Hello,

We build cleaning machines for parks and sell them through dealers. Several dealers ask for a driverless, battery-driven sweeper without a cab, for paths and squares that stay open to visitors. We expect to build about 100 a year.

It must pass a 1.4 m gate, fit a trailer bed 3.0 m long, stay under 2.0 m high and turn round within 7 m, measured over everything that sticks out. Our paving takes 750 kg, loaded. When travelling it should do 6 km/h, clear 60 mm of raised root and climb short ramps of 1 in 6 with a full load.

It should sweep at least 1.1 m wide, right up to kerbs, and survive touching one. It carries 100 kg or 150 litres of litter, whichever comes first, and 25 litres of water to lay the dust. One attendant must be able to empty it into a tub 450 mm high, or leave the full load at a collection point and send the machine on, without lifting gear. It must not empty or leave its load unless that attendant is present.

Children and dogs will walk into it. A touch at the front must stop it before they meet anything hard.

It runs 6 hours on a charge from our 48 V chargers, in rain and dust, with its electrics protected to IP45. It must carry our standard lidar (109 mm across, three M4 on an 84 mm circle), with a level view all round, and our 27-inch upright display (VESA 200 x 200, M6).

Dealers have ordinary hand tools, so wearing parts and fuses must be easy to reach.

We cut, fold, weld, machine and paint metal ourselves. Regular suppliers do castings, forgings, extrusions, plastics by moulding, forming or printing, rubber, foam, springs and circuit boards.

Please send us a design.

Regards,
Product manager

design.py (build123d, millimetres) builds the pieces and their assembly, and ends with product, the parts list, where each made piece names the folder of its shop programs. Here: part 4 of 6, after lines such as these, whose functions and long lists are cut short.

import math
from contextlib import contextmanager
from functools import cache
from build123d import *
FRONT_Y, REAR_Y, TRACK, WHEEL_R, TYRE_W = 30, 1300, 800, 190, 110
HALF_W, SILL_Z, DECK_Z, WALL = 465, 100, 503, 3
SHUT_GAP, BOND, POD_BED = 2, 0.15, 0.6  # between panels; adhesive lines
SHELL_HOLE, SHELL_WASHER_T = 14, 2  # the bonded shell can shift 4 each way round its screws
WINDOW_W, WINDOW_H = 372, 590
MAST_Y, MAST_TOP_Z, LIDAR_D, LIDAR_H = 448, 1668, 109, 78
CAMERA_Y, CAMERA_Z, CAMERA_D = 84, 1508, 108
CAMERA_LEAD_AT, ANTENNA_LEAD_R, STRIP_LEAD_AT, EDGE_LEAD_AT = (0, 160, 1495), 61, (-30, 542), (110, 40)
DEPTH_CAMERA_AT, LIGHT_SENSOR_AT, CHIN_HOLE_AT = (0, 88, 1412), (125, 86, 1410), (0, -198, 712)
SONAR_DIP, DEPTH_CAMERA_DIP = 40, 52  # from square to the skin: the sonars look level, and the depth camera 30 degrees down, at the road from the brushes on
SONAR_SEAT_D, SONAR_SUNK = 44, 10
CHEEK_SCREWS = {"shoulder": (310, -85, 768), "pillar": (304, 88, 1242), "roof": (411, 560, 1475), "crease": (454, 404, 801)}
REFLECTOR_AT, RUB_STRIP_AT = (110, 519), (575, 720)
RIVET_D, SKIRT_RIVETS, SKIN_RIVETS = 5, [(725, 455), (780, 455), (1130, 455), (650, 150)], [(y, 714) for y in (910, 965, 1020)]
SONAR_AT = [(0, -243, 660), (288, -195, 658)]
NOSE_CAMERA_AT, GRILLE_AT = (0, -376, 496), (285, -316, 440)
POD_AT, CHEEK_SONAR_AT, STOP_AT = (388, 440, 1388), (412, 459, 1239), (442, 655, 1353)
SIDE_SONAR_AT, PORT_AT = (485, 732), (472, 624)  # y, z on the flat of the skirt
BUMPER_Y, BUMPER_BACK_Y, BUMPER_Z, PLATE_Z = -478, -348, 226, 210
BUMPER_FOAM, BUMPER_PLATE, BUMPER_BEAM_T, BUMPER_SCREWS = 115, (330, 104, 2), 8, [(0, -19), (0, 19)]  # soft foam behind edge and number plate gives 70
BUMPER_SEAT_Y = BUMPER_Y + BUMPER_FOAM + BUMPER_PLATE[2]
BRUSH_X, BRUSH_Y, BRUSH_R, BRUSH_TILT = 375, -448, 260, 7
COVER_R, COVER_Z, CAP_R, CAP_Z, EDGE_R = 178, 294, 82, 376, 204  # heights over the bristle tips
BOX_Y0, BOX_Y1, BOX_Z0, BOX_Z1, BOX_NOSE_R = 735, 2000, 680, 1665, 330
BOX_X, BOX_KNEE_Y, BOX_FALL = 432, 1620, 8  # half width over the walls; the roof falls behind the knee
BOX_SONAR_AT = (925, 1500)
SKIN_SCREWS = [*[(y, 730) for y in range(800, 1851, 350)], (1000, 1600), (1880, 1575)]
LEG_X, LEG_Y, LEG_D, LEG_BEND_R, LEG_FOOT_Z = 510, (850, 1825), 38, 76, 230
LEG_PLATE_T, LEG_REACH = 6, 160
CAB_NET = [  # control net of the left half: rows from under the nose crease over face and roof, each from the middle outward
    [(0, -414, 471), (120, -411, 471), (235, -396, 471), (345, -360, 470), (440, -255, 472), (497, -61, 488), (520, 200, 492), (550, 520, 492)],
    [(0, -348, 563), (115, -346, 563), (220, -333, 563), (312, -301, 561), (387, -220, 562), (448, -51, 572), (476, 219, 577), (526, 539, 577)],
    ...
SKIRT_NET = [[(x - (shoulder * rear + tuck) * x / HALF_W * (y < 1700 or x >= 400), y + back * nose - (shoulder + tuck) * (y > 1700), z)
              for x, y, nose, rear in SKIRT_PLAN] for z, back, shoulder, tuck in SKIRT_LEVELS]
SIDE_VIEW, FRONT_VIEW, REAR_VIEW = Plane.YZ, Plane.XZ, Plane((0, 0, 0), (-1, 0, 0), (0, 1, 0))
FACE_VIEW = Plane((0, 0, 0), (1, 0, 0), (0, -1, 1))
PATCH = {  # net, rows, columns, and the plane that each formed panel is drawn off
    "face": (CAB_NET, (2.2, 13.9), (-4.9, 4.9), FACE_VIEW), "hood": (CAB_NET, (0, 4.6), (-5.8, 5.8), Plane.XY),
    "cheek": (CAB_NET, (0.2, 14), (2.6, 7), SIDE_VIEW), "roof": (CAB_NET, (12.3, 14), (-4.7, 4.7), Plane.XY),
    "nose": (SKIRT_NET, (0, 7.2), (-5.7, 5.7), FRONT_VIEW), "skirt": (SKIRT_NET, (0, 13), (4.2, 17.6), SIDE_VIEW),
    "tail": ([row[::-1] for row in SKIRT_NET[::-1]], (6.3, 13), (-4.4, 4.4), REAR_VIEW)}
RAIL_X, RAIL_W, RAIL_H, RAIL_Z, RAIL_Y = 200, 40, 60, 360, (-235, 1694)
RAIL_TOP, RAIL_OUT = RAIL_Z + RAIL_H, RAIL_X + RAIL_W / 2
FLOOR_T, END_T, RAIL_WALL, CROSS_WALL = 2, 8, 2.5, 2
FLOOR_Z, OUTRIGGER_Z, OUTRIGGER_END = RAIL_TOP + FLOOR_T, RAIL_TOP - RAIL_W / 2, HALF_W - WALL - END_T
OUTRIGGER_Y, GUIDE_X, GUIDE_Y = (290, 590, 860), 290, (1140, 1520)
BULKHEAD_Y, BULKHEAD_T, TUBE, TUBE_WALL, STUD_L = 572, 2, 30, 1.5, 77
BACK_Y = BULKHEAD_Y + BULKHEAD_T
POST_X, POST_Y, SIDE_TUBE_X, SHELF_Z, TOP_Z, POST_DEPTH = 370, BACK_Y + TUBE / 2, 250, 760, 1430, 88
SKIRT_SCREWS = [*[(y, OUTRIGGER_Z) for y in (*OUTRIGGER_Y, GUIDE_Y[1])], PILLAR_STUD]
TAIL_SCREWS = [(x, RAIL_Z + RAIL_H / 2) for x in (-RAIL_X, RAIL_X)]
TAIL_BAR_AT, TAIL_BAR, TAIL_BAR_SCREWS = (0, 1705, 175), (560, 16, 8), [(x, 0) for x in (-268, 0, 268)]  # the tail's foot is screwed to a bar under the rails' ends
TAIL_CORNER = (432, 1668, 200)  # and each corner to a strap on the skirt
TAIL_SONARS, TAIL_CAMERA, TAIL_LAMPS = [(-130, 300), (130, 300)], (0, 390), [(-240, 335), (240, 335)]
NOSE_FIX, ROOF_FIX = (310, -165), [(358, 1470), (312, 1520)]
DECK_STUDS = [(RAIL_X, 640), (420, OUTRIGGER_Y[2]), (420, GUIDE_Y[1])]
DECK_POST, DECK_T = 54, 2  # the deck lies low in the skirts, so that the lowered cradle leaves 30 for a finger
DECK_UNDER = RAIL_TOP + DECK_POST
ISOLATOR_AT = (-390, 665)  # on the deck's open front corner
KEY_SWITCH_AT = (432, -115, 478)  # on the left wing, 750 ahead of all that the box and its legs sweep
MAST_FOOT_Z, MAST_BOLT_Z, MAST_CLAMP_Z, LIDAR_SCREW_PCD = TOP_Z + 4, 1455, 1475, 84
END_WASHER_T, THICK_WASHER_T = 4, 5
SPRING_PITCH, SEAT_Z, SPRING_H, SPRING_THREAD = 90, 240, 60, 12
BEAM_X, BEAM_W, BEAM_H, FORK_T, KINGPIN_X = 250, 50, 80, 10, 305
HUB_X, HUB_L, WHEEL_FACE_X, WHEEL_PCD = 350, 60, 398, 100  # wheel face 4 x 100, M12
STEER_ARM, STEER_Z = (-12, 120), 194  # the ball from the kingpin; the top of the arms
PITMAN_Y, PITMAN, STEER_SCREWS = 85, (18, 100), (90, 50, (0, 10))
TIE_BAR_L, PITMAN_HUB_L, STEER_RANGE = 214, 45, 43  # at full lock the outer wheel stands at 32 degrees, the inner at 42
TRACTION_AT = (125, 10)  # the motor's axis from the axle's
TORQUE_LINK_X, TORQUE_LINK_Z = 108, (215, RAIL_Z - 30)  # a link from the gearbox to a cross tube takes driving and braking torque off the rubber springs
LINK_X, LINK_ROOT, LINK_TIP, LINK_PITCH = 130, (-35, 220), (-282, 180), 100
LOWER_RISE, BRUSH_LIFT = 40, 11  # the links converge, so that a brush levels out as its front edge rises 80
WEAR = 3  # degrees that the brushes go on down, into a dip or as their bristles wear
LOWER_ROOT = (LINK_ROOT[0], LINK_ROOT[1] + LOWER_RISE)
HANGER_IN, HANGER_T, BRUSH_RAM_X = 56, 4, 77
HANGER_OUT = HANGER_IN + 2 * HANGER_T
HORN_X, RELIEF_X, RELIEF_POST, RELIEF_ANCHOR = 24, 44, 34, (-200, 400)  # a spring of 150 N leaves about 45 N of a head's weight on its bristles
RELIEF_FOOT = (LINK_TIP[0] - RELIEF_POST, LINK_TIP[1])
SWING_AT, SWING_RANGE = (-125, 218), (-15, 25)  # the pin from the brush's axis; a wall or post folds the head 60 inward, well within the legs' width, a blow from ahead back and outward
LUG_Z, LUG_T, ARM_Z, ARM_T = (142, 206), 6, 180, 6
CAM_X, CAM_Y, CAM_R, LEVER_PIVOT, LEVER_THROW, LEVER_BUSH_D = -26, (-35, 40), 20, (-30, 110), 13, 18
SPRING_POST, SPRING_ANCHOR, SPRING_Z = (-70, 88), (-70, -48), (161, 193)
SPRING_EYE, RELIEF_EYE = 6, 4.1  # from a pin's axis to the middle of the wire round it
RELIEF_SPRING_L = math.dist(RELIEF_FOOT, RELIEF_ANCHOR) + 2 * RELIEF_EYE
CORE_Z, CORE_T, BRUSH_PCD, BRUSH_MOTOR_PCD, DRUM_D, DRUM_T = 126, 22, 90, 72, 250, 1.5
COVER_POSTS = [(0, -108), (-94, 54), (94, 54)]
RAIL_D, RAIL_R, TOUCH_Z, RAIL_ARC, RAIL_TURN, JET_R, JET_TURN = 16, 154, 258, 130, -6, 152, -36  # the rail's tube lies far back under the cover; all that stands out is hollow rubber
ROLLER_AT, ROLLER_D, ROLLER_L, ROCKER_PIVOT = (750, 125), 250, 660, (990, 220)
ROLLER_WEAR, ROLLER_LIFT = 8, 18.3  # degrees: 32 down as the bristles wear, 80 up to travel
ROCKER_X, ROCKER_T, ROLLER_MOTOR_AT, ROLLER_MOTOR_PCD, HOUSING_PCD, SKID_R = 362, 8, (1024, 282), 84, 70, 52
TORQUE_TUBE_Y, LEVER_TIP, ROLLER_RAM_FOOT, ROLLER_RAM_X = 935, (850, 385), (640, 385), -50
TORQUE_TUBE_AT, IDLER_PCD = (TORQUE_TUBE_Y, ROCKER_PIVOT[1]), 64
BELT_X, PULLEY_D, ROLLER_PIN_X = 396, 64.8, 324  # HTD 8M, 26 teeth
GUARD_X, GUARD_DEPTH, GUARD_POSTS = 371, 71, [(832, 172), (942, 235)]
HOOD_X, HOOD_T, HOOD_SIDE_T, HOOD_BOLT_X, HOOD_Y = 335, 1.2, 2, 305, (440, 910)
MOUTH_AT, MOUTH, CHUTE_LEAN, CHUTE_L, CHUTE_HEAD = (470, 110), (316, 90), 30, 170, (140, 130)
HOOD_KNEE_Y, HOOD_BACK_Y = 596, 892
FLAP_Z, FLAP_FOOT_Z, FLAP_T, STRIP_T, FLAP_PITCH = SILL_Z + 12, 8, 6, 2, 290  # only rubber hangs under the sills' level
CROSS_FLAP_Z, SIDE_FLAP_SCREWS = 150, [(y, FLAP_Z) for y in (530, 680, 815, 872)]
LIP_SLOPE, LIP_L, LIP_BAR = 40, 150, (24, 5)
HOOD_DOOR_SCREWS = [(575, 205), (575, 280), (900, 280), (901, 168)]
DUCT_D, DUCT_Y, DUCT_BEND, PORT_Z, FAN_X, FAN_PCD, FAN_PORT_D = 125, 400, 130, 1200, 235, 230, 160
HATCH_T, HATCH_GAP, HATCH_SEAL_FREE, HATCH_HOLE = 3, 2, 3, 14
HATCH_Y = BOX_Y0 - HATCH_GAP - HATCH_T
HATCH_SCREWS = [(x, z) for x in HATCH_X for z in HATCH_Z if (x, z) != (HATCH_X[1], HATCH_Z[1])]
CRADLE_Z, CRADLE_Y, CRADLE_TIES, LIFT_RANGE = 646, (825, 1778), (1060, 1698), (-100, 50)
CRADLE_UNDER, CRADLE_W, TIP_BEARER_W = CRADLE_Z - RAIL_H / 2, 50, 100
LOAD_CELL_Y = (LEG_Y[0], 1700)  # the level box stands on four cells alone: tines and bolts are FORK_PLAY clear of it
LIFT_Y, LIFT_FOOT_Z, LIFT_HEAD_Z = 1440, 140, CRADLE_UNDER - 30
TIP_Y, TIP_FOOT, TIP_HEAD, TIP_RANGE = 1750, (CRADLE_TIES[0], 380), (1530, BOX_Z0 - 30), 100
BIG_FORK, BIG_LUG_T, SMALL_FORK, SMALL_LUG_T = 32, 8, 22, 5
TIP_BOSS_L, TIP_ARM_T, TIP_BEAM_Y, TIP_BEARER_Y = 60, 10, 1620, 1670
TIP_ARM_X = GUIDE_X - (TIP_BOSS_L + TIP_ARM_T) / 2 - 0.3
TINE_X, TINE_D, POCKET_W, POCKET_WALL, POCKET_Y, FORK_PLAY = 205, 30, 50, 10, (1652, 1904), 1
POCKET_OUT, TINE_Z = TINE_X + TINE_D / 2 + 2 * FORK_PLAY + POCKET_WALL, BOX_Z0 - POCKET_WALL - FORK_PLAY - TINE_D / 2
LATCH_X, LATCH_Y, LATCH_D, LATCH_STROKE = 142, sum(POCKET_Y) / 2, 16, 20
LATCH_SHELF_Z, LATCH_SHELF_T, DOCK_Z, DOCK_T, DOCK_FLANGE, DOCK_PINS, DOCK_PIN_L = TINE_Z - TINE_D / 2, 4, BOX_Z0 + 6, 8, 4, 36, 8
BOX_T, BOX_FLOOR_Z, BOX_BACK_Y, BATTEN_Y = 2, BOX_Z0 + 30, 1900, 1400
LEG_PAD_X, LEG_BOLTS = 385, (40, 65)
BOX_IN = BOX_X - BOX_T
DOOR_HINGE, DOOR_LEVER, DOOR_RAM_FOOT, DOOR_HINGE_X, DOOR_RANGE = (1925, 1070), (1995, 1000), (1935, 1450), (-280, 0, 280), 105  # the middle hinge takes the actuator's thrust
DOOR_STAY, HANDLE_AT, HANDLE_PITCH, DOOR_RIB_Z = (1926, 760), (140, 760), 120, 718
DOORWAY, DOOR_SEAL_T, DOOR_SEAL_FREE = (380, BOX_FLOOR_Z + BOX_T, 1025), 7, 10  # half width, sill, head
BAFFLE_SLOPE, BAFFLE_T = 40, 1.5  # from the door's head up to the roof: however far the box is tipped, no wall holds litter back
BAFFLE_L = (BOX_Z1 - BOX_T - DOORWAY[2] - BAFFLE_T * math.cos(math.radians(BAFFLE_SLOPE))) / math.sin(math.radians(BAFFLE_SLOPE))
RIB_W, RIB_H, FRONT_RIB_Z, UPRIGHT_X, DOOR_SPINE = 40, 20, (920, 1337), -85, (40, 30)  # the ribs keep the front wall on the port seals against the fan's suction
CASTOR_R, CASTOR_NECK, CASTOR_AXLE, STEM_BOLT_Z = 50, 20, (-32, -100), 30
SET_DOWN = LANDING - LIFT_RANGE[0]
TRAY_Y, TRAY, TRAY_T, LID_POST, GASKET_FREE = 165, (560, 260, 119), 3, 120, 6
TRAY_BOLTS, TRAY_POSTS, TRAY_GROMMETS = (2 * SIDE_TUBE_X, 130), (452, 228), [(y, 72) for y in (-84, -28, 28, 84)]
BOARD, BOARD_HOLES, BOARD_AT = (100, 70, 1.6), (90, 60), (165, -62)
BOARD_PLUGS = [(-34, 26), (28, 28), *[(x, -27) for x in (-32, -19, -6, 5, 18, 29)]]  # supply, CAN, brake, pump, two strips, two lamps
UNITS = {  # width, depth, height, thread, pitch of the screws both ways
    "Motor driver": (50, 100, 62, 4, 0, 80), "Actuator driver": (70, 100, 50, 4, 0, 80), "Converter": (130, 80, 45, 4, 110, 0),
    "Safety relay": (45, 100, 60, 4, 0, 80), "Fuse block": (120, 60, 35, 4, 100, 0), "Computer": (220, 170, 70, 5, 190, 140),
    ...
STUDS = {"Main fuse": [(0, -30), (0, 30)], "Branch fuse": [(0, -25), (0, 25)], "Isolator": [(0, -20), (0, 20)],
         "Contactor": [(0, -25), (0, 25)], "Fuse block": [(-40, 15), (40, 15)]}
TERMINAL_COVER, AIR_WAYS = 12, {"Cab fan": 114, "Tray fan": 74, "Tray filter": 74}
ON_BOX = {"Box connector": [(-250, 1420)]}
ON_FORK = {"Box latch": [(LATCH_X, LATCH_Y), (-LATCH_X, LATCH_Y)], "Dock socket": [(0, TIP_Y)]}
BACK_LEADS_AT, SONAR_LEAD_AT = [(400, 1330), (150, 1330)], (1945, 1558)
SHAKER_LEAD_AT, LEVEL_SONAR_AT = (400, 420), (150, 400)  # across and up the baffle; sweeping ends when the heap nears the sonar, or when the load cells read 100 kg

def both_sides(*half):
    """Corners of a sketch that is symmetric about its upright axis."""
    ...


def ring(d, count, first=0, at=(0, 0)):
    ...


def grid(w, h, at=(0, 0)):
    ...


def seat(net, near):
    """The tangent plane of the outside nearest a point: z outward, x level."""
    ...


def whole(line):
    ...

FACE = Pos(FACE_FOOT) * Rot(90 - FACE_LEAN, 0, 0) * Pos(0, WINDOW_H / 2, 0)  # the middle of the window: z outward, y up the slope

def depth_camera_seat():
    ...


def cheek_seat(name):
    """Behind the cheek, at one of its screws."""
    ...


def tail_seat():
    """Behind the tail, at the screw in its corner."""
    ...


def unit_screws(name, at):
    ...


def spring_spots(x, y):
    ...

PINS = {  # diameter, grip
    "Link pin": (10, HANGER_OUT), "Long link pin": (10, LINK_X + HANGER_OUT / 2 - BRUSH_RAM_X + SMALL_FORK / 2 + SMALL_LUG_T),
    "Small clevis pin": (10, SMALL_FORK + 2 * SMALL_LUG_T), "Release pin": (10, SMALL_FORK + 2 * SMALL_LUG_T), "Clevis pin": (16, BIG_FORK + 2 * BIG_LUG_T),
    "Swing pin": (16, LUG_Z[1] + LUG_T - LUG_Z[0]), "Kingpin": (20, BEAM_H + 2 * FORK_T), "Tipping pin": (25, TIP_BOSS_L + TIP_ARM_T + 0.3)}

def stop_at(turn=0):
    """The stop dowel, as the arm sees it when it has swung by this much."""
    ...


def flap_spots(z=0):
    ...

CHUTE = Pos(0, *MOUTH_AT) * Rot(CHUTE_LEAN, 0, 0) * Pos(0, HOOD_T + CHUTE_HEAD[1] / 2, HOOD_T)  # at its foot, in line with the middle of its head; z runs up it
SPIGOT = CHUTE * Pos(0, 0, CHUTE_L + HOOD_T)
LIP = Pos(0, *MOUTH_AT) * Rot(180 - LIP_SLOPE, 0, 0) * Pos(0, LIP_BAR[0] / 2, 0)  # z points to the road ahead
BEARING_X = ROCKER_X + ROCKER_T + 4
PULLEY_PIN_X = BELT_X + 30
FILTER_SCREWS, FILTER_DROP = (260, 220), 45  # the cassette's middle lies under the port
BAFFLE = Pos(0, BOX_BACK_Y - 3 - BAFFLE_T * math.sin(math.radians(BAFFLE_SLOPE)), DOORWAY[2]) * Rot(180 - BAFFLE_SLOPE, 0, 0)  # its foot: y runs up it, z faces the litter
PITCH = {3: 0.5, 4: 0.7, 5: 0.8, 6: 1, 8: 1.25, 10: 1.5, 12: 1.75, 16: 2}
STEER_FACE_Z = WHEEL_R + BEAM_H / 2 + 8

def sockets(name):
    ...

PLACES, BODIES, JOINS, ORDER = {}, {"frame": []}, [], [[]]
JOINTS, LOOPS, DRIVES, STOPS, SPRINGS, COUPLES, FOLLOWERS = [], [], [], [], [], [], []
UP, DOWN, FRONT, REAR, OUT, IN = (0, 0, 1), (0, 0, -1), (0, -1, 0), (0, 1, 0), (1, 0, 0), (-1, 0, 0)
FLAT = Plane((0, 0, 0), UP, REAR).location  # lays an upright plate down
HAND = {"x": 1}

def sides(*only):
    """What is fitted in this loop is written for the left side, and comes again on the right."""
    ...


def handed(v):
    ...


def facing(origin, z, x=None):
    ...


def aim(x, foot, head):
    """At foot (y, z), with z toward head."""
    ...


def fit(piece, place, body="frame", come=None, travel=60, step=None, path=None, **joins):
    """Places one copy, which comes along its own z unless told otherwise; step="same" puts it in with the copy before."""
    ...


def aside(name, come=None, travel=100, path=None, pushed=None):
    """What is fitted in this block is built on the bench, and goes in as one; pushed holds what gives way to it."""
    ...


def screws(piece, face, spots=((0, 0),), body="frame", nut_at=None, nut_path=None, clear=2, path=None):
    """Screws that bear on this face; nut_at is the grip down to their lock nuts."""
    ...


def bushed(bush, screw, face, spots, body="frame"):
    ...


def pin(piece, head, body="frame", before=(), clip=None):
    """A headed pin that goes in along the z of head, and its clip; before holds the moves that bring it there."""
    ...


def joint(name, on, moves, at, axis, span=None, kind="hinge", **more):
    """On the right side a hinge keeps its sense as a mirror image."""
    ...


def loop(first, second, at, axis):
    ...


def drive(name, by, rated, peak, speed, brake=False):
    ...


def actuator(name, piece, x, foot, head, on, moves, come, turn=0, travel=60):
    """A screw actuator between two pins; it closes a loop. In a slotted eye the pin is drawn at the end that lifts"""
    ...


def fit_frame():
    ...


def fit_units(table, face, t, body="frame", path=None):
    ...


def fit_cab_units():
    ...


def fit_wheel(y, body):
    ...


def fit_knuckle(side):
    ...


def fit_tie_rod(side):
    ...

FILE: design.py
def fit_axles():
    steer = Pos(0, PITMAN_Y, STEER_FACE_Z)
    with aside("front axle", DOWN, 250):
        beam = fit("Axle beam", Pos(0, FRONT_Y, WHEEL_R))
        for _ in sides():
            fork = fit("Upper fork", Pos(KINGPIN_X, FRONT_Y, SEAT_Z - FORK_T / 2) * FLAT, come=UP, weld=beam)
            for spot in grid(0, 36, (KINGPIN_X, FRONT_Y)):
                fit("Fork rib", Pos(*spot, SEAT_Z) * Rot(0, 0, -90), weld=fork)
            fit("Lower fork", Pos(KINGPIN_X, FRONT_Y, WHEEL_R - (BEAM_H + FORK_T) / 2) * FLAT, come=DOWN, weld=beam)
        fit("Steering plate", steer * Pos(0, 0, -8), weld=beam)
        parts = fit("Steering motor", steer, travel=80), fit("Steering shaft", steer, "pitman", step="same")
        screws("Cap screw M8x20", steer * Pos(0, 0, -8) * Rot(0, 180, 0), grid(*STEER_SCREWS))
        with aside("pitman", DOWN):
            fit("Pitman arm", Pos(0, PITMAN_Y, STEER_Z), "pitman", DOWN, weld=fit("Pitman hub", Pos(0, PITMAN_Y, STEER_Z - 15), "pitman"))
        fit("End washer", facing((0, PITMAN_Y, STEER_Z - 15), DOWN), "pitman")
        screws("Cap screw M8x20", facing((0, PITMAN_Y, STEER_Z - 15 - END_WASHER_T), DOWN), body="pitman")
        joint("steering", "frame", "pitman", steer.position, UP, (-STEER_RANGE, STEER_RANGE))
        drive("steering", parts, 50, 100, 60, True)
        for side in sides():
            fit_knuckle(side)
            fit_tie_rod(side)
    with aside("rear axle", DOWN, 250):
        axle = fit("Axle housing", Pos(0, REAR_Y, WHEEL_R))
        for piece, x in (("Traction motor", 60), ("Parking brake", -105), ("Motor encoder", -145)):
            fit(piece, facing((x, REAR_Y + TRACTION_AT[0], WHEEL_R + TRACTION_AT[1]), IN), step="same")
        for side in sides():
            shaft = fit("Half shaft", facing((WHEEL_FACE_X, REAR_Y, WHEEL_R), OUT), f"{side} rear wheel", step="same")
            drive(f"{side} rear wheel", (axle, shaft), 66, 150, 600, True)  # each wheel's half of one motor and brake, through the differential
    for _ in sides():
        for y in (FRONT_Y, REAR_Y):
            screws("Cap screw M10x20", facing((RAIL_X, y, SEAT_Z - FORK_T), DOWN), spring_spots(0, 0))
    fit("Torque link", Pos(TORQUE_LINK_X, GUIDE_Y[1], 0), come=REAR)
    screws("Cap screw M10x45", facing((TORQUE_LINK_X + SMALL_FORK / 2 + SMALL_LUG_T, GUIDE_Y[1], 0), OUT), [(0, z) for z in TORQUE_LINK_Z], nut_at=SMALL_FORK + 2 * SMALL_LUG_T)


def fit_wheels():
    for side in sides():
        fit_wheel(FRONT_Y, f"{side} front wheel")
        fit_wheel(REAR_Y, f"{side} rear wheel")


def fit_side_flap(x):
    fit("Side flap", Pos(x + FLAP_T / 2, 0, 0), come=OUT)
    fit("Side strip", Pos(x + FLAP_T + STRIP_T / 2, 0, 0), come=OUT)
    screws("Button screw M5x20", facing((x + FLAP_T + STRIP_T, 0, 0), OUT), SIDE_FLAP_SCREWS, nut_at=STRIP_T + FLAP_T + HOOD_SIDE_T)


def fit_hood():
    with aside("pickup hood", DOWN, 400):
        hood = fit("Pickup hood", Pos())
        funnel = fit("Funnel plate", CHUTE, weld=hood)
        for k in (-1, 1):
            fit("Chute wall", CHUTE * Pos(0, k * (CHUTE_HEAD[1] + HOOD_T) / 2, 0) * Rot(0, 0, 90), travel=200, weld=[funnel, hood] if k > 0 else funnel)
        spigot = fit("Duct spigot", SPIGOT, weld=funnel)
        walls = [fit(f"{side.title()} hood side", Pos(), come=OUT, weld=hood) for side in sides()]
        fit("Lip bar", LIP, weld=[hood, *walls])
        for spot in HOOD_DOOR_SCREWS:
            fit("Clinch nut", facing((-HOOD_X, *spot), OUT), travel=10, press=walls[1])
        fit_side_flap(HOOD_X + HOOD_SIDE_T)
        for piece, face, screw, grip in (("Pickup lip", LIP * Pos(0, 0, LIP_BAR[1]), "Button screw M5x12", None),
                                         ("Cross flap", facing((0, HOOD_BACK_Y + HOOD_T, CROSS_FLAP_Z), REAR, IN), "Button screw M5x20", STRIP_T + FLAP_T + HOOD_T)):
            fit(piece, face)
            fit("Flap strip", face * Pos(0, 0, FLAP_T))
            screws(screw, face * Pos(0, 0, FLAP_T + STRIP_T), flap_spots(), nut_at=grip)
    for _ in sides():
        screws("Cap screw M8x55", Pos(0, 0, RAIL_TOP), [(HOOD_BOLT_X, y) for y in OUTRIGGER_Y[1:]], nut_at=RAIL_W + HOOD_SIDE_T, path=[(0, 0, 130), (0, 400, 0)])
    hose = fit("Duct hose", Pos(), step={"in_place": "threaded"}, clamp=[spigot, "Duct port-1"])
    for place in (SPIGOT * Pos(0, 0, 20), facing((0, BULKHEAD_Y - 28, PORT_Z), REAR, UP)):
        fit("Band clamp", place, step={"in_place": "opened"}, clamp=hose)


def on_roller(x):
    return facing((x, *ROLLER_AT), OUT)


def fit_roller_bearing(side):
    with aside(f"{side} roller bearing", OUT, 80):
        housing = fit("Bearing housing", on_roller(ROCKER_X + ROCKER_T), "rocker")
        fit("Roller bearing outer", on_roller(BEARING_X), "rocker", press=housing)
        fit("Roller bearing inner", on_roller(BEARING_X), "roller", step="same")
    screws("Cap screw M6x16", on_roller(ROCKER_X + ROCKER_T + 8), ring(HOUSING_PCD, 4, 45), "rocker")


def fit_roller():
    """What comes off, on the right side, to change the roller."""
    fit("Roller brush", on_roller(0), "roller", IN, 800)
    for side in sides("right"):
        fit("Roller collar", on_roller(ROLLER_L / 2), "roller", travel=70)
        with aside("hood door", OUT, 70):
            fit("Hood door", Pos(HOOD_X + 1.5 * HOOD_SIDE_T, 0, 0))
            fit_side_flap(HOOD_X + 2 * HOOD_SIDE_T)
        screws("Button screw M6x10", facing((HOOD_X + 2 * HOOD_SIDE_T, 0, 0), OUT), HOOD_DOOR_SCREWS)
        with aside("idler arm", OUT):
            fit("Idler arm", Pos(ROCKER_X + ROCKER_T / 2, 0, 0), "rocker")
            fit_roller_bearing(side)
        screws("Cap screw M8x20", facing((ROCKER_X + ROCKER_T, *TORQUE_TUBE_AT), OUT), ring(IDLER_PCD, 4), "rocker")
        fit("End washer", on_roller(BEARING_X + 14), "roller")
        screws("Cap screw M8x20", on_roller(BEARING_X + 14 + END_WASHER_T), body="roller")


def fit_pickup():
    motor = facing((ROCKER_X, *ROLLER_MOTOR_AT), OUT)
    with aside("rocker", DOWN, 350):
        tube = fit("Torque tube", Pos(0, *TORQUE_TUBE_AT), "rocker")
        for k in (-1, 1):
            fit("Rocker lever", Pos(ROLLER_RAM_X + k * (SMALL_FORK + SMALL_LUG_T) / 2, 0, 0), "rocker", weld=tube)
        stubs = [fit("Rocker stub", Pos(LINK_X, *ROCKER_PIVOT) * Rot(90, 0, 0), "rocker", REAR, weld=tube) for _ in sides()]
        arm = fit("Rocker", Pos(ROCKER_X + ROCKER_T / 2, 0, 0), "rocker", OUT, weld=tube)
        fit("Idler flange", facing((-ROCKER_X, *TORQUE_TUBE_AT), OUT), "rocker", IN, weld=tube)
        for spot in GUARD_POSTS:
            fit("Guard post", facing((ROCKER_X + ROCKER_T, *spot), OUT), "rocker", weld=arm)
        for _, stub in zip(sides(), stubs):
            fit("Link bush", facing((LINK_X - HANGER_IN / 2 + 0.3, *ROCKER_PIVOT), OUT), "rocker", press=stub)
        parts = fit("Roller motor", motor, "rocker", path=[(-5, 0, 0), (0, 130, 0)]), fit("Roller motor shaft", motor * Rot(180, 0, 0), "roller rotor", step="same")
        for spot in ring(ROLLER_MOTOR_PCD, 4, 45):
            fit("Washer M6", motor * Pos(*spot, ROCKER_T), "rocker", travel=10)
            screws("Cap screw M6x20", motor * Pos(*spot, ROCKER_T + 1.6), body="rocker")
    for _ in sides():
        pin("Link pin", facing((LINK_X + HANGER_OUT / 2, *ROCKER_PIVOT), IN, UP))
    fit_hood()
    with aside("roller shaft", IN, 820):
        shaft = fit("Roller shaft", on_roller(0), "roller")
        fit("Spring pin 6x40", facing((ROLLER_PIN_X, ROLLER_AT[0], ROLLER_AT[1] - 20), UP), "roller", press=shaft)
    fit_roller_bearing("left")
    with aside("belt drive", OUT):  # the belt lies between the pulleys' flanges before they go on their shafts
        pulley = fit("Roller pulley", on_roller(BELT_X), "roller")
        pinion = fit("Motor pulley", motor * Pos(0, 0, BELT_X - ROCKER_X), "roller rotor")
        belt = fit("Belt", Pos(BELT_X, 0, 0), "rocker", step={"in_place": "wound"})
    fit("Spring pin 6x40", facing((PULLEY_PIN_X, ROLLER_AT[0], ROLLER_AT[1] - 20), UP), "roller", press=[shaft, pulley])
    fit("Set screw", motor * facing((18.68, 0, PULLEY_PIN_X - ROCKER_X), OUT), "roller rotor", travel=10)  # in the hub, on the key
    fit("Belt guard", SIDE_VIEW.offset(GUARD_X).location, "rocker", travel=80)
    bushed("Cover bush", "Button screw M6x12", SIDE_VIEW.offset(GUARD_X + GUARD_DEPTH).location, GUARD_POSTS, "rocker")
    fit_roller()
    joint("roller lift", "frame", "rocker", (0, *ROCKER_PIVOT), IN, (-ROLLER_WEAR, ROLLER_LIFT))
    joint("roller", "rocker", "roller", (0, *ROLLER_AT), IN)
    joint("roller rotor", "rocker", "roller rotor", motor.position, IN)
    COUPLES.append({"follows": "roller rotor", "drive": "roller", "between": [pinion, pulley], "belt": belt})
    drive("roller", parts, 14, 20, 3000)  # the driver's current limit sets the peak
    drive("roller lift", actuator("roller", "Roller actuator", ROLLER_RAM_X, ROLLER_RAM_FOOT, LEVER_TIP, "frame", "rocker", UP, 180), 320, 480, 5, True)
    for at, body in ((ROLLER_RAM_FOOT, "frame"), (LEVER_TIP, "rocker")):
        pin("Small clevis pin", facing((ROLLER_RAM_X + SMALL_FORK / 2 + SMALL_LUG_T, *at), IN, DOWN), body, [(0, 0, 100)])


def fit_lift():
    fork = [k * (BIG_FORK + BIG_LUG_T) / 2 for k in (-1, 1)]
    for _ in sides():
        foot = Pos(GUIDE_X, LIFT_Y, LIFT_FOOT_Z)
        parts = fit("Lift actuator", foot * Rot(0, 0, 180), come=OUT, travel=200), fit("Lift actuator rod", Pos(GUIDE_X, LIFT_Y, LIFT_HEAD_Z) * Rot(0, 0, 90), "cradle", step="same")
        pin("Clevis pin", facing((GUIDE_X, LIFT_Y + BIG_FORK / 2 + BIG_LUG_T, LIFT_FOOT_Z), FRONT, UP))
    with aside("deck", path=[(0, 0, 260), (0, 400, 0)]):
        fit("Deck", Pos(0, 0, DECK_UNDER))
        fit_units({"Isolator": [(0, 0)]}, facing((*ISOLATOR_AT, DECK_UNDER), DOWN), DECK_T)
    screws("Button screw M6x12", Pos(0, 0, DECK_UNDER + DECK_T), both_sides(*DECK_STUDS))
    with aside("cradle", UP, 320):
        rails = [fit("Cradle rail", Pos(GUIDE_X, 0, CRADLE_Z), "cradle")]
        ties = [fit(piece, Pos(0, y, z), "cradle", IN, weld=rails) for piece, y, z in zip(("Cradle tie", "Cradle brace"), CRADLE_TIES, (CRADLE_Z, CRADLE_UNDER))]
        rails.append(fit("Cradle rail", Pos(-GUIDE_X, 0, CRADLE_Z), "cradle", IN, weld=ties))
        for x in fork:
            fit("Tipping hanger", Pos(x, 0, 0), "cradle", DOWN, weld=ties[0])
        bosses = []
        for _, rail in zip(sides(), rails):
            bosses.append(fit("Tipping boss", facing((GUIDE_X - TIP_BOSS_L / 2, TIP_Y, CRADLE_Z), OUT), "cradle", weld=rail))
            for y in fork:
                fit("Big lug", Pos(GUIDE_X, LIFT_Y + y, LIFT_HEAD_Z) * Rot(0, 0, 90), "cradle", DOWN, weld=rail)
            for y in GUIDE_Y:
                fit("Guide socket", Pos(GUIDE_X, y, CRADLE_UNDER) * Rot(0, 0, 90), "cradle", travel=70, weld=rail)
        for _, rail, boss in zip(sides(), rails, bosses):
            for way in (OUT, IN):
                fit("Guide bush", facing((GUIDE_X, TIP_Y, CRADLE_Z), way) * Pos(0, 0, 5), "cradle", press=boss)
            for y in LOAD_CELL_Y:
                fit("Load cell", Pos(GUIDE_X, y, CRADLE_Z + RAIL_H / 2), "cradle", glue=rail)
            for y in GUIDE_Y:
                fit("Guide rod", Pos(GUIDE_X, y, CRADLE_UNDER) * Rot(0, 0, 90), "cradle", DOWN, 70)
                fit("Spring pin 8x50", facing((GUIDE_X - CRADLE_W / 2, y, CRADLE_Z), OUT), "cradle", press=rail)
            fit("Cradle edge", Pos(GUIDE_X + CRADLE_W / 2 + 8, 0, CRADLE_UNDER), "cradle", OUT, glue=rail)
    for _ in sides():
        pin("Clevis pin", facing((GUIDE_X, LIFT_Y - BIG_FORK / 2 - BIG_LUG_T, LIFT_HEAD_Z), REAR, UP), "cradle")
    joint("box lift", "frame", "cradle", (0, LIFT_Y, CRADLE_Z), UP, LIFT_RANGE, "slide")
    drive("box lift", parts, 8000, 10000, 8, True)  # two actuators run in step; one is listed


def fit_fork():
    shelf = Pos(0, 0, LATCH_SHELF_Z)
    joint("box tip", "cradle", "fork", (0, TIP_Y, CRADLE_Z), IN, (0, TIP_RANGE), after={"box lift": LIFT_RANGE[1], "door": DOOR_RANGE})
    drive("box tip", actuator("tipping", "Tipping actuator", 0, TIP_FOOT, TIP_HEAD, "cradle", "fork", Plane(aim(0, TIP_FOOT, TIP_HEAD)).z_dir, travel=80), 1130, 1400, 3, True)
    pin("Clevis pin", facing((BIG_FORK / 2 + BIG_LUG_T, *TIP_FOOT), IN, UP), "cradle")
    with aside("tipping fork", UP):
        beam, tines = fit("Tipping beam", Pos(0, TIP_BEAM_Y, CRADLE_Z), "fork"), []
        for _ in sides():
            tines.append(fit("Tine", facing((TINE_X, TIP_BEAM_Y - RAIL_H / 2, TINE_Z), REAR, UP), "fork", travel=70, weld=beam))
            fit("Tipping arm", Pos(TIP_ARM_X, TIP_Y, CRADLE_Z), "fork", OUT, weld=beam)
            fit("Tipping lug", Pos((BIG_FORK + BIG_LUG_T) / 2, *TIP_HEAD) * Rot(-90, 0, 0), "fork", FRONT, weld=beam)
        fit("Latch shelf", shelf, "fork", DOWN, weld=tines)
        fit_units({"Dock socket": ON_FORK["Dock socket"]}, shelf, LATCH_SHELF_T, "fork")
        for side in sides():
            bolt, place = f"{side} box latch", facing((LATCH_X, LATCH_Y, TINE_Z), OUT)
            parts = fit("Box latch", shelf * Pos(LATCH_X, LATCH_Y) * Rot(0, 0, 90 - 90 * HAND["x"]), "fork", path=[(-52, 0, 0), (0, 0, 60)]), fit("Latch bolt", place, bolt, step="same")
            screws("Button screw M5x10", shelf * Pos(LATCH_X, LATCH_Y, -LATCH_SHELF_T) * Rot(180, 0, 0), unit_screws("Box latch", (0, 0)), "fork")
            joint(bolt, "fork", bolt, place.position, IN, (0, LATCH_STROKE), "slide")
            drive(bolt, parts, 200, 300, 10, True)
    for _ in sides():
        pin("Tipping pin", facing((GUIDE_X + TIP_BOSS_L / 2, TIP_Y, CRADLE_Z), IN, UP), "fork")
    pin("Clevis pin", facing((BIG_FORK / 2 + BIG_LUG_T, *TIP_HEAD), IN, DOWN), "fork")
    # The bolts are drawn while the box stands on its load cells. Once its castors have landed, cradle, tines and connector sink away under it, and the vehicle drives off.
    joint("box set-down", "fork", "box", (0, LATCH_Y, TINE_Z), UP, (0, POCKET_W), "slide", lifts_off=True, comes_out=True, after={f"{side} box latch": LATCH_STROKE for side in sides()})


HEAD = Pos(BRUSH_X, BRUSH_Y, BRUSH_R * math.sin(math.radians(BRUSH_TILT)) + 0.2) * Rot(BRUSH_TILT, 0, 0)
SWING = HEAD * Pos(*SWING_AT)


def fit_centring_lever(side, carrier, lugs):
    body, up = f"{side} centring lever", Plane(HEAD).z_dir
    with aside(body, Plane(HEAD).y_dir, 220):
        lever = fit("Centring lever", SWING * Pos(0, 0, ARM_Z - ARM_T / 2) * FLAT, body)
        fit("Lever bush", SWING * Pos(*LEVER_PIVOT, LUG_Z[0] + LUG_T + 0.05), body, press=lever)
        fit("Spring pin 8x55", SWING * Pos(*SPRING_POST, ARM_Z - (ARM_T + 55) / 2), body, press=lever)
        for z, side_on in zip(SPRING_Z, (-up, up)):
            a, b = ((SWING * Pos(*at, z)).position for at in (SPRING_ANCHOR, SPRING_POST))
            eye = (b - a).normalized() * SPRING_EYE
            spring = fit("Swing spring", Plane(a - eye, up.cross(eye), eye).location, carrier, side_on, 40)
            SPRINGS.append({"copy": spring, "from": [carrier, handed(a - eye)], "to": [body, handed(b + eye)]})
    fit("Stop dowel", SWING * Pos(*LEVER_PIVOT, LUG_Z[0] - 2.5), carrier, -up, 80, press=lugs)
    joint(body, carrier, body, (SWING * Pos(*LEVER_PIVOT, ARM_Z)).position, up, (-LEVER_THROW, 0))


def fit_brush_linkage(side):
    carrier, higher = f"{side} carrier", lambda at: (at[0], at[1] + LINK_PITCH)
    for body, root, tip in ((f"{side} upper link", higher(LINK_ROOT), higher(LINK_TIP)), (f"{side} lower link", LOWER_ROOT, LINK_TIP)):
        with aside(body, FRONT, 50):
            link = fit(f"{body.split()[1].title()} link", aim(LINK_X, root, tip), body)
            for at in (root, tip):
                fit("Link bush", facing((LINK_X - HANGER_IN / 2 + 0.3, *at), OUT), body, press=link)
    with aside(carrier, DOWN, 200):
        hanger = fit("Hanger", Pos(LINK_X, *LINK_TIP) * Rot(0, 0, 180), carrier)
        fork = fit("Ram fork", facing((LINK_X - HANGER_OUT / 2, *LINK_TIP), IN, DOWN), carrier, weld=hanger)
        fit("Spring anchor", facing((RELIEF_X, *RELIEF_FOOT), IN), carrier, travel=20, press=fork)
        lugs = [fit("Swing lug", SWING * Pos(0, 0, z + LUG_T / 2) * FLAT, carrier, OUT, weld=hanger) for z in LUG_Z]
        fit_centring_lever(side, carrier, lugs)
    joint(f"{side} brush lift", "frame", f"{side} lower link", (LINK_X, *LOWER_ROOT), IN, (-WEAR, BRUSH_LIFT))
    joint(f"{side} carrier pin", f"{side} lower link", carrier, (LINK_X, *LINK_TIP), OUT)
    joint(f"{side} upper link root", "frame", f"{side} upper link", (LINK_X, *higher(LINK_ROOT)), IN)
    loop(f"{side} upper link", carrier, (LINK_X, *higher(LINK_TIP)), OUT)
    pin("Link pin", facing((LINK_X - HANGER_OUT / 2, *LOWER_ROOT), OUT, UP))
    parts = actuator(f"{side} brush", "Brush actuator", BRUSH_RAM_X, higher(LINK_ROOT), LINK_TIP, "frame", carrier, DOWN)
    drive(f"{side} brush lift", parts, 104, 156, 5, True)
    for piece, at, body in (("Link pin", higher(LINK_TIP), carrier), ("Long link pin", higher(LINK_ROOT), "frame"), ("Long link pin", LINK_TIP, carrier)):
        outside = LINK_X + HANGER_OUT / 2
        pin(piece, facing((outside, *at), IN, DOWN) if body == carrier else facing((outside - PINS[piece][1], *at), OUT, UP), body)
    fit("Spring anchor", facing((RELIEF_X, *RELIEF_ANCHOR), OUT), travel=20, press=f"Bumper horn-{1 + (side == 'right')}")
    ends = [aim(RELIEF_X, RELIEF_FOOT, RELIEF_ANCHOR) * Pos(0, 0, z - RELIEF_EYE) * Rot(0, 0, -90) for z in (0, RELIEF_SPRING_L)]
    spring = fit("Relief spring", ends[0] * Rot(0, 0, 90 - 90 * HAND["x"]), path=[Plane(ends[0]).x_dir * 16, -Plane(ends[0]).z_dir * RELIEF_SPRING_L])
    SPRINGS.append({"copy": spring, "from": ["frame", handed(ends[1].position)], "to": [carrier, handed(ends[0].position)]})


def fit_brush(side):
    arm, brush, carrier, up, copy = f"{side} brush arm", f"{side} brush", f"{side} carrier", Plane(HEAD).z_dir, 1 + (side == "right")
    level = lambda z, turn=0: HEAD * Pos(0, 0, z) * Rot(0, turn, 0)
    with aside(arm, path=[Plane(HEAD * Rot(0, 0, -78)).x_dir * 125, (0, -300, 0)]):
        base = fit("Brush arm", level(ARM_Z - ARM_T / 2) * FLAT, arm)
        hub = fit("Swing hub", SWING * Pos(0, 0, LUG_Z[0] + LUG_T + 2), arm, weld=base)
        for spot in COVER_POSTS:
            fit("Cover post", level(ARM_Z) * Pos(*spot), arm, weld=base)
        drum = fit("Brush drum", level(ARM_Z) * Rot(0, 0, 35), arm, travel=100, weld=base)
        guard = fit("Wrap guard", level(ARM_Z - ARM_T, 180), arm, weld=base)
        toward = Rot(0, 0, math.degrees(math.atan2(SWING_AT[0], -SWING_AT[1])))
        fit("Arm rib", SWING * Pos(0, 0, ARM_Z - ARM_T) * toward, arm, -up, weld=[base, hub, guard])
        round_ = lambda turn: level(TOUCH_Z) * Rot(0, 0, RAIL_TURN + turn)
        stays = [fit("Rail stay", round_(turn) * facing((0, -DRUM_D / 2, 0), FRONT), arm, weld=drum) for turn in (-48, 0, 48)]
        rail = fit("Touch rail", round_(0), arm, weld=stays)
        for k, way in ((-1, IN), (1, OUT)):
            fit("Tube plug", round_(k * RAIL_ARC / 2) * facing((0, -RAIL_R, 0), way), arm, travel=15, glue=rail)
        fit("Rail edge", round_(0), arm, -Plane(round_(0)).y_dir, glue=rail)
        fit("Swing bush", SWING * Pos(0, 0, LUG_Z[0] + LUG_T + 0.05), arm, press=hub)
        fit("Lead grommet", level(ARM_Z + 16) * Rot(0, 0, 35) * facing((0, DRUM_D / 2 - 2, 0), REAR), arm, travel=10, snap=drum)
        parts = fit("Brush motor", level(ARM_Z), arm, travel=170), fit("Brush shaft", level(ARM_Z), brush, step="same")
        screws("Cap screw M6x16", level(ARM_Z - ARM_T, 180), ring(BRUSH_MOTOR_PCD, 4, 45), arm)
        fit("Brush hub", level(CORE_Z), brush, -up)
        fit("End washer", level(CORE_Z - 6, 180), brush)
        screws("Cap screw M8x20", level(CORE_Z - 6 - END_WASHER_T, 180), body=brush)
        fit("Disc brush", HEAD, brush, -up)
        screws("Hex bolt M8x35", level(CORE_Z - CORE_T, 180), ring(BRUSH_PCD, 3, 90), brush)
        cover = fit("Brush cover", level(COVER_Z), arm, travel=120)
        bushed("Cover bush", "Cover screw M6x12", level(COVER_Z), COVER_POSTS, arm)
        jet = level(COVER_Z) * Rot(0, 0, JET_TURN) * Pos(0, -JET_R, 0)
        fit("Jet", jet * Pos(0, 0, 16) * Rot(90, 0, 0), arm, travel=70, glue=fit("Jet holder", jet, arm, glue=cover))
    pin("Swing pin", SWING * Pos(0, 0, LUG_Z[0]) * Rot(0, 0, -90), carrier, [(0, 90, 0), (0, 0, -100)])
    lugs = [f"Swing lug-{2 * copy - k}" for k in (1, 0)]
    fit("Spring pin 8x75", SWING * Pos(*SPRING_ANCHOR, LUG_Z[0] - 2.5), carrier, path=[-up * 78, (0, 130, 0), (0, 0, -100)], press=lugs)
    stop = fit("Stop dowel", SWING * Pos(*stop_at(), LUG_Z[0] - 2.5), carrier, path=[-up * 80, (0, 90, 0), (0, 0, -100)], press=lugs)
    joint(f"{side} brush swing", carrier, arm, (SWING * Pos(0, 0, ARM_Z)).position, up, SWING_RANGE)
    STOPS.extend({"joint": f"{side} brush swing", "at": at, "between": [base, stop]} for at in SWING_RANGE)
    FOLLOWERS.append({"joint": f"{side} centring lever", "between": [f"Centring lever-{copy}", base], "toward": 1})
    joint(brush, arm, brush, level(ARM_Z).position, -up)
    drive(brush, parts, 8, 16, 642)

def fit_shell():
    # Its fixed shut lines get a bead of sealant from behind, which is left undrawn
    with aside("front shell", FRONT, 1200):
        face = fit("Face panel", FACE_VIEW.location)
        fit("Window", FACE * Pos(0, 0, -WALL - 0.1) * Rot(180, 0, 0), travel=20, glue=face)
        hood = fit("Hood", Pos(), come=FRONT, glue=fit("Chin strap", Pos(), come=(0, 0.7, -0.7), glue=face))
        fit("Roof band", Pos(), glue=fit("Roof strap", Pos(), come=DOWN, glue=face))
        nose = fit("Nose", FRONT_VIEW.location, glue=fit("Crease block", Pos(), come=REAR, glue=hood))
        for side in sides():
            name = side.title()
            holders = {"shoulder": fit(f"{name} shoulder strap", Pos(), come=(-0.6, 0.7, -0.4), glue=[face, hood]),
                       "pillar": fit(f"{name} pillar strap", Pos(), come=(-0.7, 0.7, 0), glue=face),
                       "roof": fit(f"{name} roof block", Pos(), come=(-0.7, 0, -0.7), glue=face)}
            low = fit(f"{name} nose block", Pos(), come=IN, glue=[nose, hood])
            fit("Insert M6", facing((*NOSE_FIX, FLOOR_Z), DOWN), travel=15, press=low)  # the inserts are melted in
            for x, z in ROOF_FIX:
                fit("Insert M6", facing((x, BULKHEAD_Y, z), REAR), travel=15, press=holders["roof"])
            for screw, holder in holders.items():
                fit("Insert M6", cheek_seat(screw), travel=15, press=holder)
            fit(f"{name} brow light", Pos(), come=(0.7, -0.4, 0.6), glue=face)
        for near in whole(SONAR_AT):
            place = seat(CAB_NET, near)
            fit("Sonar", place * Rot(SONAR_DIP, 0, 0) * Pos(0, 0, -SONAR_SUNK), glue=fit("Sonar seat", place, glue=hood))
        fit("Small camera", seat(SKIRT_NET, NOSE_CAMERA_AT) * Pos(0, 0, BOND), glue=nose)
        place = seat(CAB_NET, DEPTH_CAMERA_AT) * Pos(0, 0, 0.05)
        fit("Depth camera", place * depth_camera_seat(), travel=20, glue=fit("Depth camera housing", place, glue=face))
        fit("Light sensor", seat(CAB_NET, LIGHT_SENSOR_AT) * Pos(0, 0, 0.05), glue=face)
        for k in (-1, 1):
            fit("Window ledge", FACE * Pos(0, k * (WINDOW_H / 2 + 6), 0.05), glue=face)
        cowl = fit("Camera cowl", Pos(), come=(0, -0.5, 0.85), glue=face)
        fit("Front camera", facing((0, CAMERA_Y + 28, CAMERA_Z), FRONT), glue=cowl)
        fit("Camera ring", facing((0, CAMERA_Y + 4, CAMERA_Z), FRONT), glue=cowl)
    for place, spots, screw in ((facing((0, 0, RAIL_TOP), DOWN, IN), both_sides(NOSE_FIX), "Button screw M6x14"), (facing((0, BACK_Y, 0), REAR, IN), both_sides(*ROOF_FIX), "Button screw M6x12")):
        for spot in spots:
            fit("Shell washer", place * Pos(*spot), travel=10)
        screws(screw, place * Pos(0, 0, SHELL_WASHER_T), spots)
    top, cap = Pos(0, MAST_Y, MAST_TOP_Z), Pos(0, MAST_Y, MAST_TOP_Z + LIDAR_H)
    with aside("mast", UP, 200):
        fit("Lidar seat", top, weld=fit("Mast pillar", Pos(0, MAST_Y, MAST_FOOT_Z)))
        fit("Lidar", top)
        screws("Cap screw M4x12", top * Pos(0, 0, -6) * Rot(0, 180, 0), ring(LIDAR_SCREW_PCD, 3, 90))
    screws("Cap screw M8x70", facing((0, MAST_Y + 34, MAST_BOLT_Z), REAR))
    screws("Cap screw M8x14", facing((0, MAST_Y + 25 + 14, MAST_CLAMP_Z), REAR))  # its tip takes up the pillar's play
    fit("Mast cover", Pos(), travel=220, glue=face)
    with aside("antenna", UP):
        dish = fit("Antenna dish", cap)
        fit("Antenna", cap * Pos(0, 0, 18))
        fit("Antenna bolt", cap * Pos(0, 0, 12) * Rot(180, 0, 0))
    screws("Cap screw M4x12", cap * Pos(0, 0, 4), ring(LIDAR_SCREW_PCD, 3, 90))
    fit("Antenna radome", cap, snap=dish)


def fit_trim():
    front, beam = facing((0, BUMPER_Y, 0), FRONT), facing((0, BUMPER_SEAT_Y, BUMPER_Z), FRONT)
    with aside("bumper", FRONT):
        back = fit("Bumper plate", beam)
        for spot in BUMPER_SCREWS:
            fit("Clinch nut", beam * Pos(*spot, BUMPER_PLATE[2]), travel=10, press=back)
        bumper = fit("Bumper", facing((0, BUMPER_BACK_Y, BUMPER_Z), FRONT), glue=back)
        fit("Safety edge", front * Pos(0, BUMPER_Z + EDGE_LEAD_AT[1]), glue=bumper)
        fit("Number plate", front * Pos(0, PLATE_Z), glue=bumper)
    screws("Cap screw M6x16", beam * Pos(0, 0, -BUMPER_BEAM_T) * Rot(0, 180, 0), BUMPER_SCREWS, path=[(0, 26, 0), (0, 0, -200)])  # from below, between the horns
    for side in sides():
        outside = facing((HALF_W, 0, 0), OUT)
        with aside(f"{side} skirt", OUT, 60):
            skirt = fit(f"{side.title()} skirt", SIDE_VIEW.location)
            fit("Insert M6", cheek_seat("crease"), travel=15, press=fit(f"{side.title()} skirt block", Pos(), come=IN, glue=skirt))
            fit("Insert M6", tail_seat(), travel=15, press=fit(f"{side.title()} tail strap", Pos(), come=IN, glue=skirt))
            for spot in SKIRT_RIVETS:
                fit("Trim rivet", seat(SKIRT_NET, (HALF_W, *spot)), travel=12, snap=skirt)
            if side == "left":
                fit("Key switch", seat(SKIRT_NET, KEY_SWITCH_AT) * Pos(0, 0, BOND), clamp=skirt)
            fit("Reflector", outside * Pos(*REFLECTOR_AT), glue=skirt)
            fit("Rub strip", outside * Pos(*RUB_STRIP_AT), glue=skirt)
        bushed("Panel bush", "Skirt screw M6x12", outside, SKIRT_SCREWS)
        fit(f"{side.title()} light strip", Pos(), come=(0.8, -0.6, 0), glue="Nose-1")
        fit("Sonar", outside * Pos(*SIDE_SONAR_AT), glue=skirt)
        fit("Water filler" if side == "left" else "Charge socket", outside * Pos(*PORT_AT), clamp=skirt)
    tail, outside = fit("Tail", REAR_VIEW.location), REAR_VIEW.offset(RAIL_Y[1] + END_T + WALL).location
    bushed("Panel bush", "Skirt screw M6x12", outside, TAIL_SCREWS)
    bushed("Panel bush", "Skirt screw M6x12", seat(PATCH["tail"][0], TAIL_BAR_AT), TAIL_BAR_SCREWS)
    for _ in sides():
        bushed("Panel bush", "Skirt screw M6x12", seat(SKIRT_NET, TAIL_CORNER), [(0, 0)])
    for piece, spots in (("Sonar", TAIL_SONARS), ("Small camera", [TAIL_CAMERA]), ("Tail lamp", TAIL_LAMPS)):
        for spot in spots:
            fit(piece, outside * Pos(*spot), glue=tail)


def fit_cheeks():
    """Every lead is plugged through the cheeks' openings; then the control box and the cab are closed."""
    lid = Pos(0, TRAY_Y, SHELF_Z + TRAY_T + LID_POST + 2)
    with aside("control lid", path=[(0, 0, 30), (800, 0, 0)]):
        fit("Lid gasket", lid * Pos(0, 0, -2) * Rot(180, 0, 0), glue=fit("Control lid", lid * Rot(180, 0, 0)))
    for spot in grid(*TRAY_POSTS):
        fit("Sealing washer M5", lid * Pos(*spot), travel=10)
    screws("Button screw M5x10", lid * Pos(0, 0, 1), grid(*TRAY_POSTS))
    for side in sides():
        with aside(f"{side} cheek", OUT, 250):
            cheek, pod = fit(f"{side.title()} cheek", SIDE_VIEW.location), seat(CAB_NET, POD_AT)
            fit(f"{side.title()} cheek seal", Pos(), come=OUT, glue=cheek)
            fit("Fisheye", pod * Pos(0, 0, 14 + POD_BED), glue=fit("Side pod", pod * Pos(0, 0, POD_BED), glue=cheek))
            fit("Sonar", seat(CAB_NET, CHEEK_SONAR_AT) * Pos(0, 0, BOND), glue=cheek)
            fit("Stop button", seat(CAB_NET, STOP_AT) * Pos(0, 0, 0.25), clamp=cheek)  # its own ring nut is left undrawn, as on the other units in round holes
        for near in CHEEK_SCREWS.values():
            bushed("Panel bush", "Skirt screw M6x12", seat(CAB_NET, near), [(0, 0)])


def fit_box():
    small = [k * (SMALL_FORK + SMALL_LUG_T) / 2 for k in (-1, 1)]
    back = facing((0, BOX_BACK_Y, 0), REAR, IN)
    with aside("litter box", path=[(0, 0, SET_DOWN), (0, 280, 0), (0, 0, 600)], pushed={"Latch bolt-1": [-LATCH_STROKE, 0, 0], "Latch bolt-2": [LATCH_STROKE, 0, 0]}):
        floor = fit("Box floor", Pos(0, 0, BOX_FLOOR_Z), "box")
        bearers = [fit("Box bearer" if y in LEG_Y else "Tipping bearer", Pos(0, y, BOX_Z0 + 15), "box", DOWN, weld=floor) for y in (LEG_Y[0], TIP_BEARER_Y, LEG_Y[1])]
        fit("Box spine", Pos(0, 0, BOX_Z0 + 15), "box", DOWN, weld=bearers[:2])
        for _ in sides():
            fit("Box pocket", Pos(POCKET_OUT, LATCH_Y, BOX_Z0) * Rot(0, 0, 90 + 90 * HAND["x"]) * Rot(-90, 0, 0), "box", DOWN, weld=bearers[1:])
            for y, bearer in zip(LEG_Y, bearers[::2]):
                for spot in grid(0, LEG_BOLTS[1], (LEG_PAD_X, y)):
                    fit("Leg pad", Pos(*spot, BOX_Z0 + 15), "box", DOWN, weld=[bearer, floor])
        fit("Dock plate", Pos(0, 0, DOCK_Z), "box", DOWN, weld=bearers[1])
        rear = fit("Box back", back, "box", weld=floor)
        wrap = fit("Box wrap", Pos(), "box", weld=[floor, rear])
        rib_y = BOX_Y0 + BOX_T + RIB_W / 2 + 0.1
        ribs = [fit("Box rib", Pos(0, rib_y, z), "box", REAR, weld=wrap) for z in FRONT_RIB_Z]
        fit("Front upright", Pos(UPRIGHT_X, rib_y, 0), "box", REAR, weld=[wrap, *ribs])
        ribs.append(fit("Box rib", back * Pos(0, DOOR_HINGE[1], -3 - RIB_H / 2), "box", FRONT, weld=rear))
        fit("Door spine", Pos(0, BOX_BACK_Y - 3 - DOOR_SPINE[1] / 2, 0), "box", FRONT, weld=[rear, wrap, ribs[-1]])
        baffle = fit("Box baffle", BAFFLE, "box", OUT, 2 * BOX_X, weld=[rear, wrap])
        ribs.append(fit("Box rib", BAFFLE * Pos(0, BAFFLE_L / 2, -BAFFLE_T - RIB_W / 2) * Rot(90, 0, 0), "box", OUT, 2 * BOX_X, weld=baffle))
        walls = {}
        for side in sides():
            wall = walls[side] = fit("Box wall", Pos(BOX_X - BOX_T / 2, 0, 0), "box", OUT, weld=[floor, wrap, rear, baffle, *ribs, *bearers])
            fit("Skin batten", Pos(BOX_X + TUBE / 2, BATTEN_Y, 0), "box", OUT, weld=wall)
            for spot in SKIN_SCREWS:
                fit("Skin post", facing((BOX_X, *spot), OUT), "box", weld=wall)
            fit("Door lug", Pos(small[1], *DOOR_RAM_FOOT) * Rot(90, 0, 0), "box", REAR, weld=rear)
        for x in DOOR_HINGE_X:
            fit("Hinge block", Pos(x, *DOOR_HINGE) * Rot(90, 0, 0), "box", REAR, weld=rear)
        for x, z in BACK_LEADS_AT:
            fit("Shaker grommet", facing((x, BOX_BACK_Y - 3, z), REAR), "box", travel=10, snap=rear)
        fit("Lead grommet", BAFFLE * Pos(*SHAKER_LEAD_AT, -BAFFLE_T), "box", travel=10, snap=baffle)
        for x, z in HATCH_SCREWS:
            fit("Clinch nut", facing((x, BOX_Y0 + BOX_T, z), REAR), "box", path=[(0, 60, 0), (-x / 2, 0, 950 - z), (0, 1300, 0)], press=wrap)
        with aside("filter hatch", FRONT, 130):
            fit("Hatch seal", facing((0, HATCH_Y + HATCH_T + HATCH_SEAL_FREE, 0), FRONT), "box", REAR, glue=fit("Filter hatch", Pos(), "box"))
            fit("Filter", facing((FAN_X, HATCH_Y + HATCH_T, PORT_Z - FILTER_DROP), REAR, IN), "box")
            screws("Button screw M6x12", facing((FAN_X, HATCH_Y, PORT_Z - FILTER_DROP), FRONT), grid(*FILTER_SCREWS), "box")
        bushed("Hatch bush", "Button screw M6x14", facing((0, HATCH_Y, 0), FRONT), HATCH_SCREWS, "box")
        fit_units(ON_BOX, back, 3, "box", [(0, -100, 0), (400, 0, 0)])
        dock = facing((0, TIP_Y, DOCK_Z), DOWN)
        fit("Dock plug", dock, "box")
        screws("Button screw M5x12", dock * Pos(0, 0, DOCK_FLANGE), unit_screws("Dock plug", (0, 0)), "box")
        fit("Sonar", BAFFLE * Pos(*LEVEL_SONAR_AT), "box", path=[Plane(BAFFLE).z_dir * 30, (0, 0, -380), (0, 500, 0)], glue=baffle)
        for side in sides():
            fit("Lead grommet", facing((BOX_IN, *SONAR_LEAD_AT), OUT), "box", travel=10, snap=walls[side])
            for end, y in zip(("front", "rear"), LEG_Y):
                foot, wheel = Pos(LEG_X, y, LEG_FOOT_Z), f"{side} {end} castor"
                head = Pos(LEG_PAD_X, y, BOX_Z0 - LEG_PLATE_T)
                with aside(f"{side} {end} leg", DOWN):
                    fit("Leg plate", head, "box", weld=fit("Leg", foot * Rot(0, 0, 90), "box"))
                screws("Cap screw M8x20", head * Rot(180, 0, 0), grid(*LEG_BOLTS), "box")
                fit("Castor fork", foot, "box", DOWN)
                axle = foot * facing((0, *CASTOR_AXLE), OUT)
                fit("Castor wheel", axle, wheel, step="same")
                screws("Cap screw M6x50", foot * facing((0, -LEG_D / 2, STEM_BOLT_Z), FRONT), body="box", nut_at=LEG_D)
                joint(wheel, "box", wheel, axle.position, OUT)  # its lock holds the fork straight until the box is off the vehicle; the swivel is left undrawn
        fit("Door seal", back * Pos(0, 0, -0.5), "box", glue=rear)
        with aside("door", REAR):
            door = fit("Door", back * Pos(0, 0, DOOR_SEAL_T), "door")
            for x in (at + k for at in DOOR_HINGE_X for k in small):
                fit("Door strap", Pos(x, 0, 0), "door", REAR, weld=door)
            fit("Door rib", Pos(0, BOX_BACK_Y + DOOR_SEAL_T + 3 + RIB_W / 2, DOOR_RIB_Z), "door", REAR, weld=door)
            fit("Door handle", back * Pos(*HANDLE_AT, DOOR_SEAL_T + 3), "door")
            screws("Button screw M6x12", back * Pos(*HANDLE_AT, DOOR_SEAL_T) * Rot(180, 0, 0), grid(HANDLE_PITCH, 0), "door")
        joint("door", "box", "door", (0, *DOOR_HINGE), OUT, (0, DOOR_RANGE))
        drive("door", actuator("door", "Door actuator", 0, DOOR_RAM_FOOT, DOOR_LEVER, "box", "door", REAR, 90), 190, 235, 9, True)
        for x, at, body in (*[(x, DOOR_HINGE, "door") for x in DOOR_HINGE_X], (0, DOOR_RAM_FOOT, "box")):
            pin("Small clevis pin", facing((x + SMALL_FORK / 2 + SMALL_LUG_T, *at), IN, FRONT), body)
        pin("Release pin", facing((SMALL_FORK / 2 + SMALL_LUG_T, *DOOR_LEVER), IN, UP), "door", clip="Pull clip")
        for side in sides():
            skin = fit(f"{side.title()} box skin", SIDE_VIEW.offset(BOX_X).location, "box")
            bushed("Panel bush", "Skirt screw M6x12", facing((HALF_W, 0, 0), OUT), SKIN_SCREWS, "box")
            fit("Sonar", facing((HALF_W, *BOX_SONAR_AT), OUT), "box", glue=skin)
            for spot in SKIN_RIVETS:
                fit("Trim rivet", facing((HALF_W, *spot), OUT), "box", travel=12, snap=skin)


def fit_all():
    fit_frame()
    for side in sides():
        fit_brush_linkage(side)
    fit_pickup()
    fit_cab_units()
    fit_lift()
    fit_fork()
    fit_axles()
    fit_shell()
    fit_wheels()
    fit_trim()
    for side in sides():
        fit_brush(side)
    fit_cheeks()
    fit_box()


def placed(name, piece):
    return [place * piece for place in PLACES[name]]


def tapped(d, start, end, spots=((0, 0),)):
    return [{"male": False, "d": d, "pitch": PITCH[d], "from": [x, y, start], "to": [x, y, end]} for x, y in spots]


def unit_threads(name):
    return tapped(UNITS[name][3], 0, 12, unit_screws(name, (0, 0)))


# ---------------------------------------------------------------- cables and water tubes
BLACK, RED, ORANGE, GREY, VIOLET, YELLOW, WATER = "black rubber", "#c0281e plastic", "#e8731a plastic", "grey plastic", "#6a3fa0 plastic", "yellow plastic", "#e4e8ec plastic"
BEND = 4  # radius, in diameters


def on(copy, at, way=UP):
    """A cable's end on a copy, in the piece's own coordinates: its body, its place and the way that it leaves."""
    piece, number = copy.rsplit("-", 1)
    place = PLACES[piece][int(number) - 1] * Pos(at)
    return next(body for body, copies in BODIES.items() if copy in copies), place.position, (place * Pos(way)).position - place.position


def plug(copy, number, shift=0):
    name = copy.rsplit("-", 1)[0]
    if name == "Output board":
        return on(copy, (BOARD_PLUGS[number][0] + 1.25, BOARD_PLUGS[number][1] + shift, BOARD[2]))
    x, y = sockets(name)[number]
    return on(copy, (x, y + shift, UNITS[name][2] + 6))


def stud(copy, number, shift=0):
    name = copy.rsplit("-", 1)[0]
    x, y = STUDS[name][number]
    return on(copy, (x + shift, y, UNITS[name][2] + TERMINAL_COVER))


def cable(d, finish, start, end, *way):
    """A cable tied along straight runs between rounded corners. Where the way names a body, it hangs in a free loop over to that body."""
    runs = [(start[0], [start[1]])]
    for item in way:
        runs.append((item, [])) if isinstance(item, str) else runs[-1][1].append(Vector(item))
    runs[-1][1].append(end[1])
    through = []
    for body, points in runs:
        ways = [(b - a).normalized() for a, b in zip(points, points[1:])] or [-end[2] if through else start[2]]
        marks = [(points[0], ways[0])]
        for corner, before, after in zip(points[1:], ways, ways[1:]):
            reach = BEND * d * math.tan(math.radians(before.get_angle(after) / 2))
            marks += [(corner - before * reach, before), (corner + after * reach, after)]
        marks = marks[:1] + [(p, w) for (q, _), (p, w) in zip(marks, marks[1:]) if (p - q).dot(w) > 3 and (p - points[-1]).length > 3]
        marks += [(points[-1], ways[-1])] * (len(points) > 1)
        through += [[body, [round(c, 1) for c in p], [round(c, 3) for c in w]] for p, w in marks]
    return {"d": d, "finish": finish, "through": through}
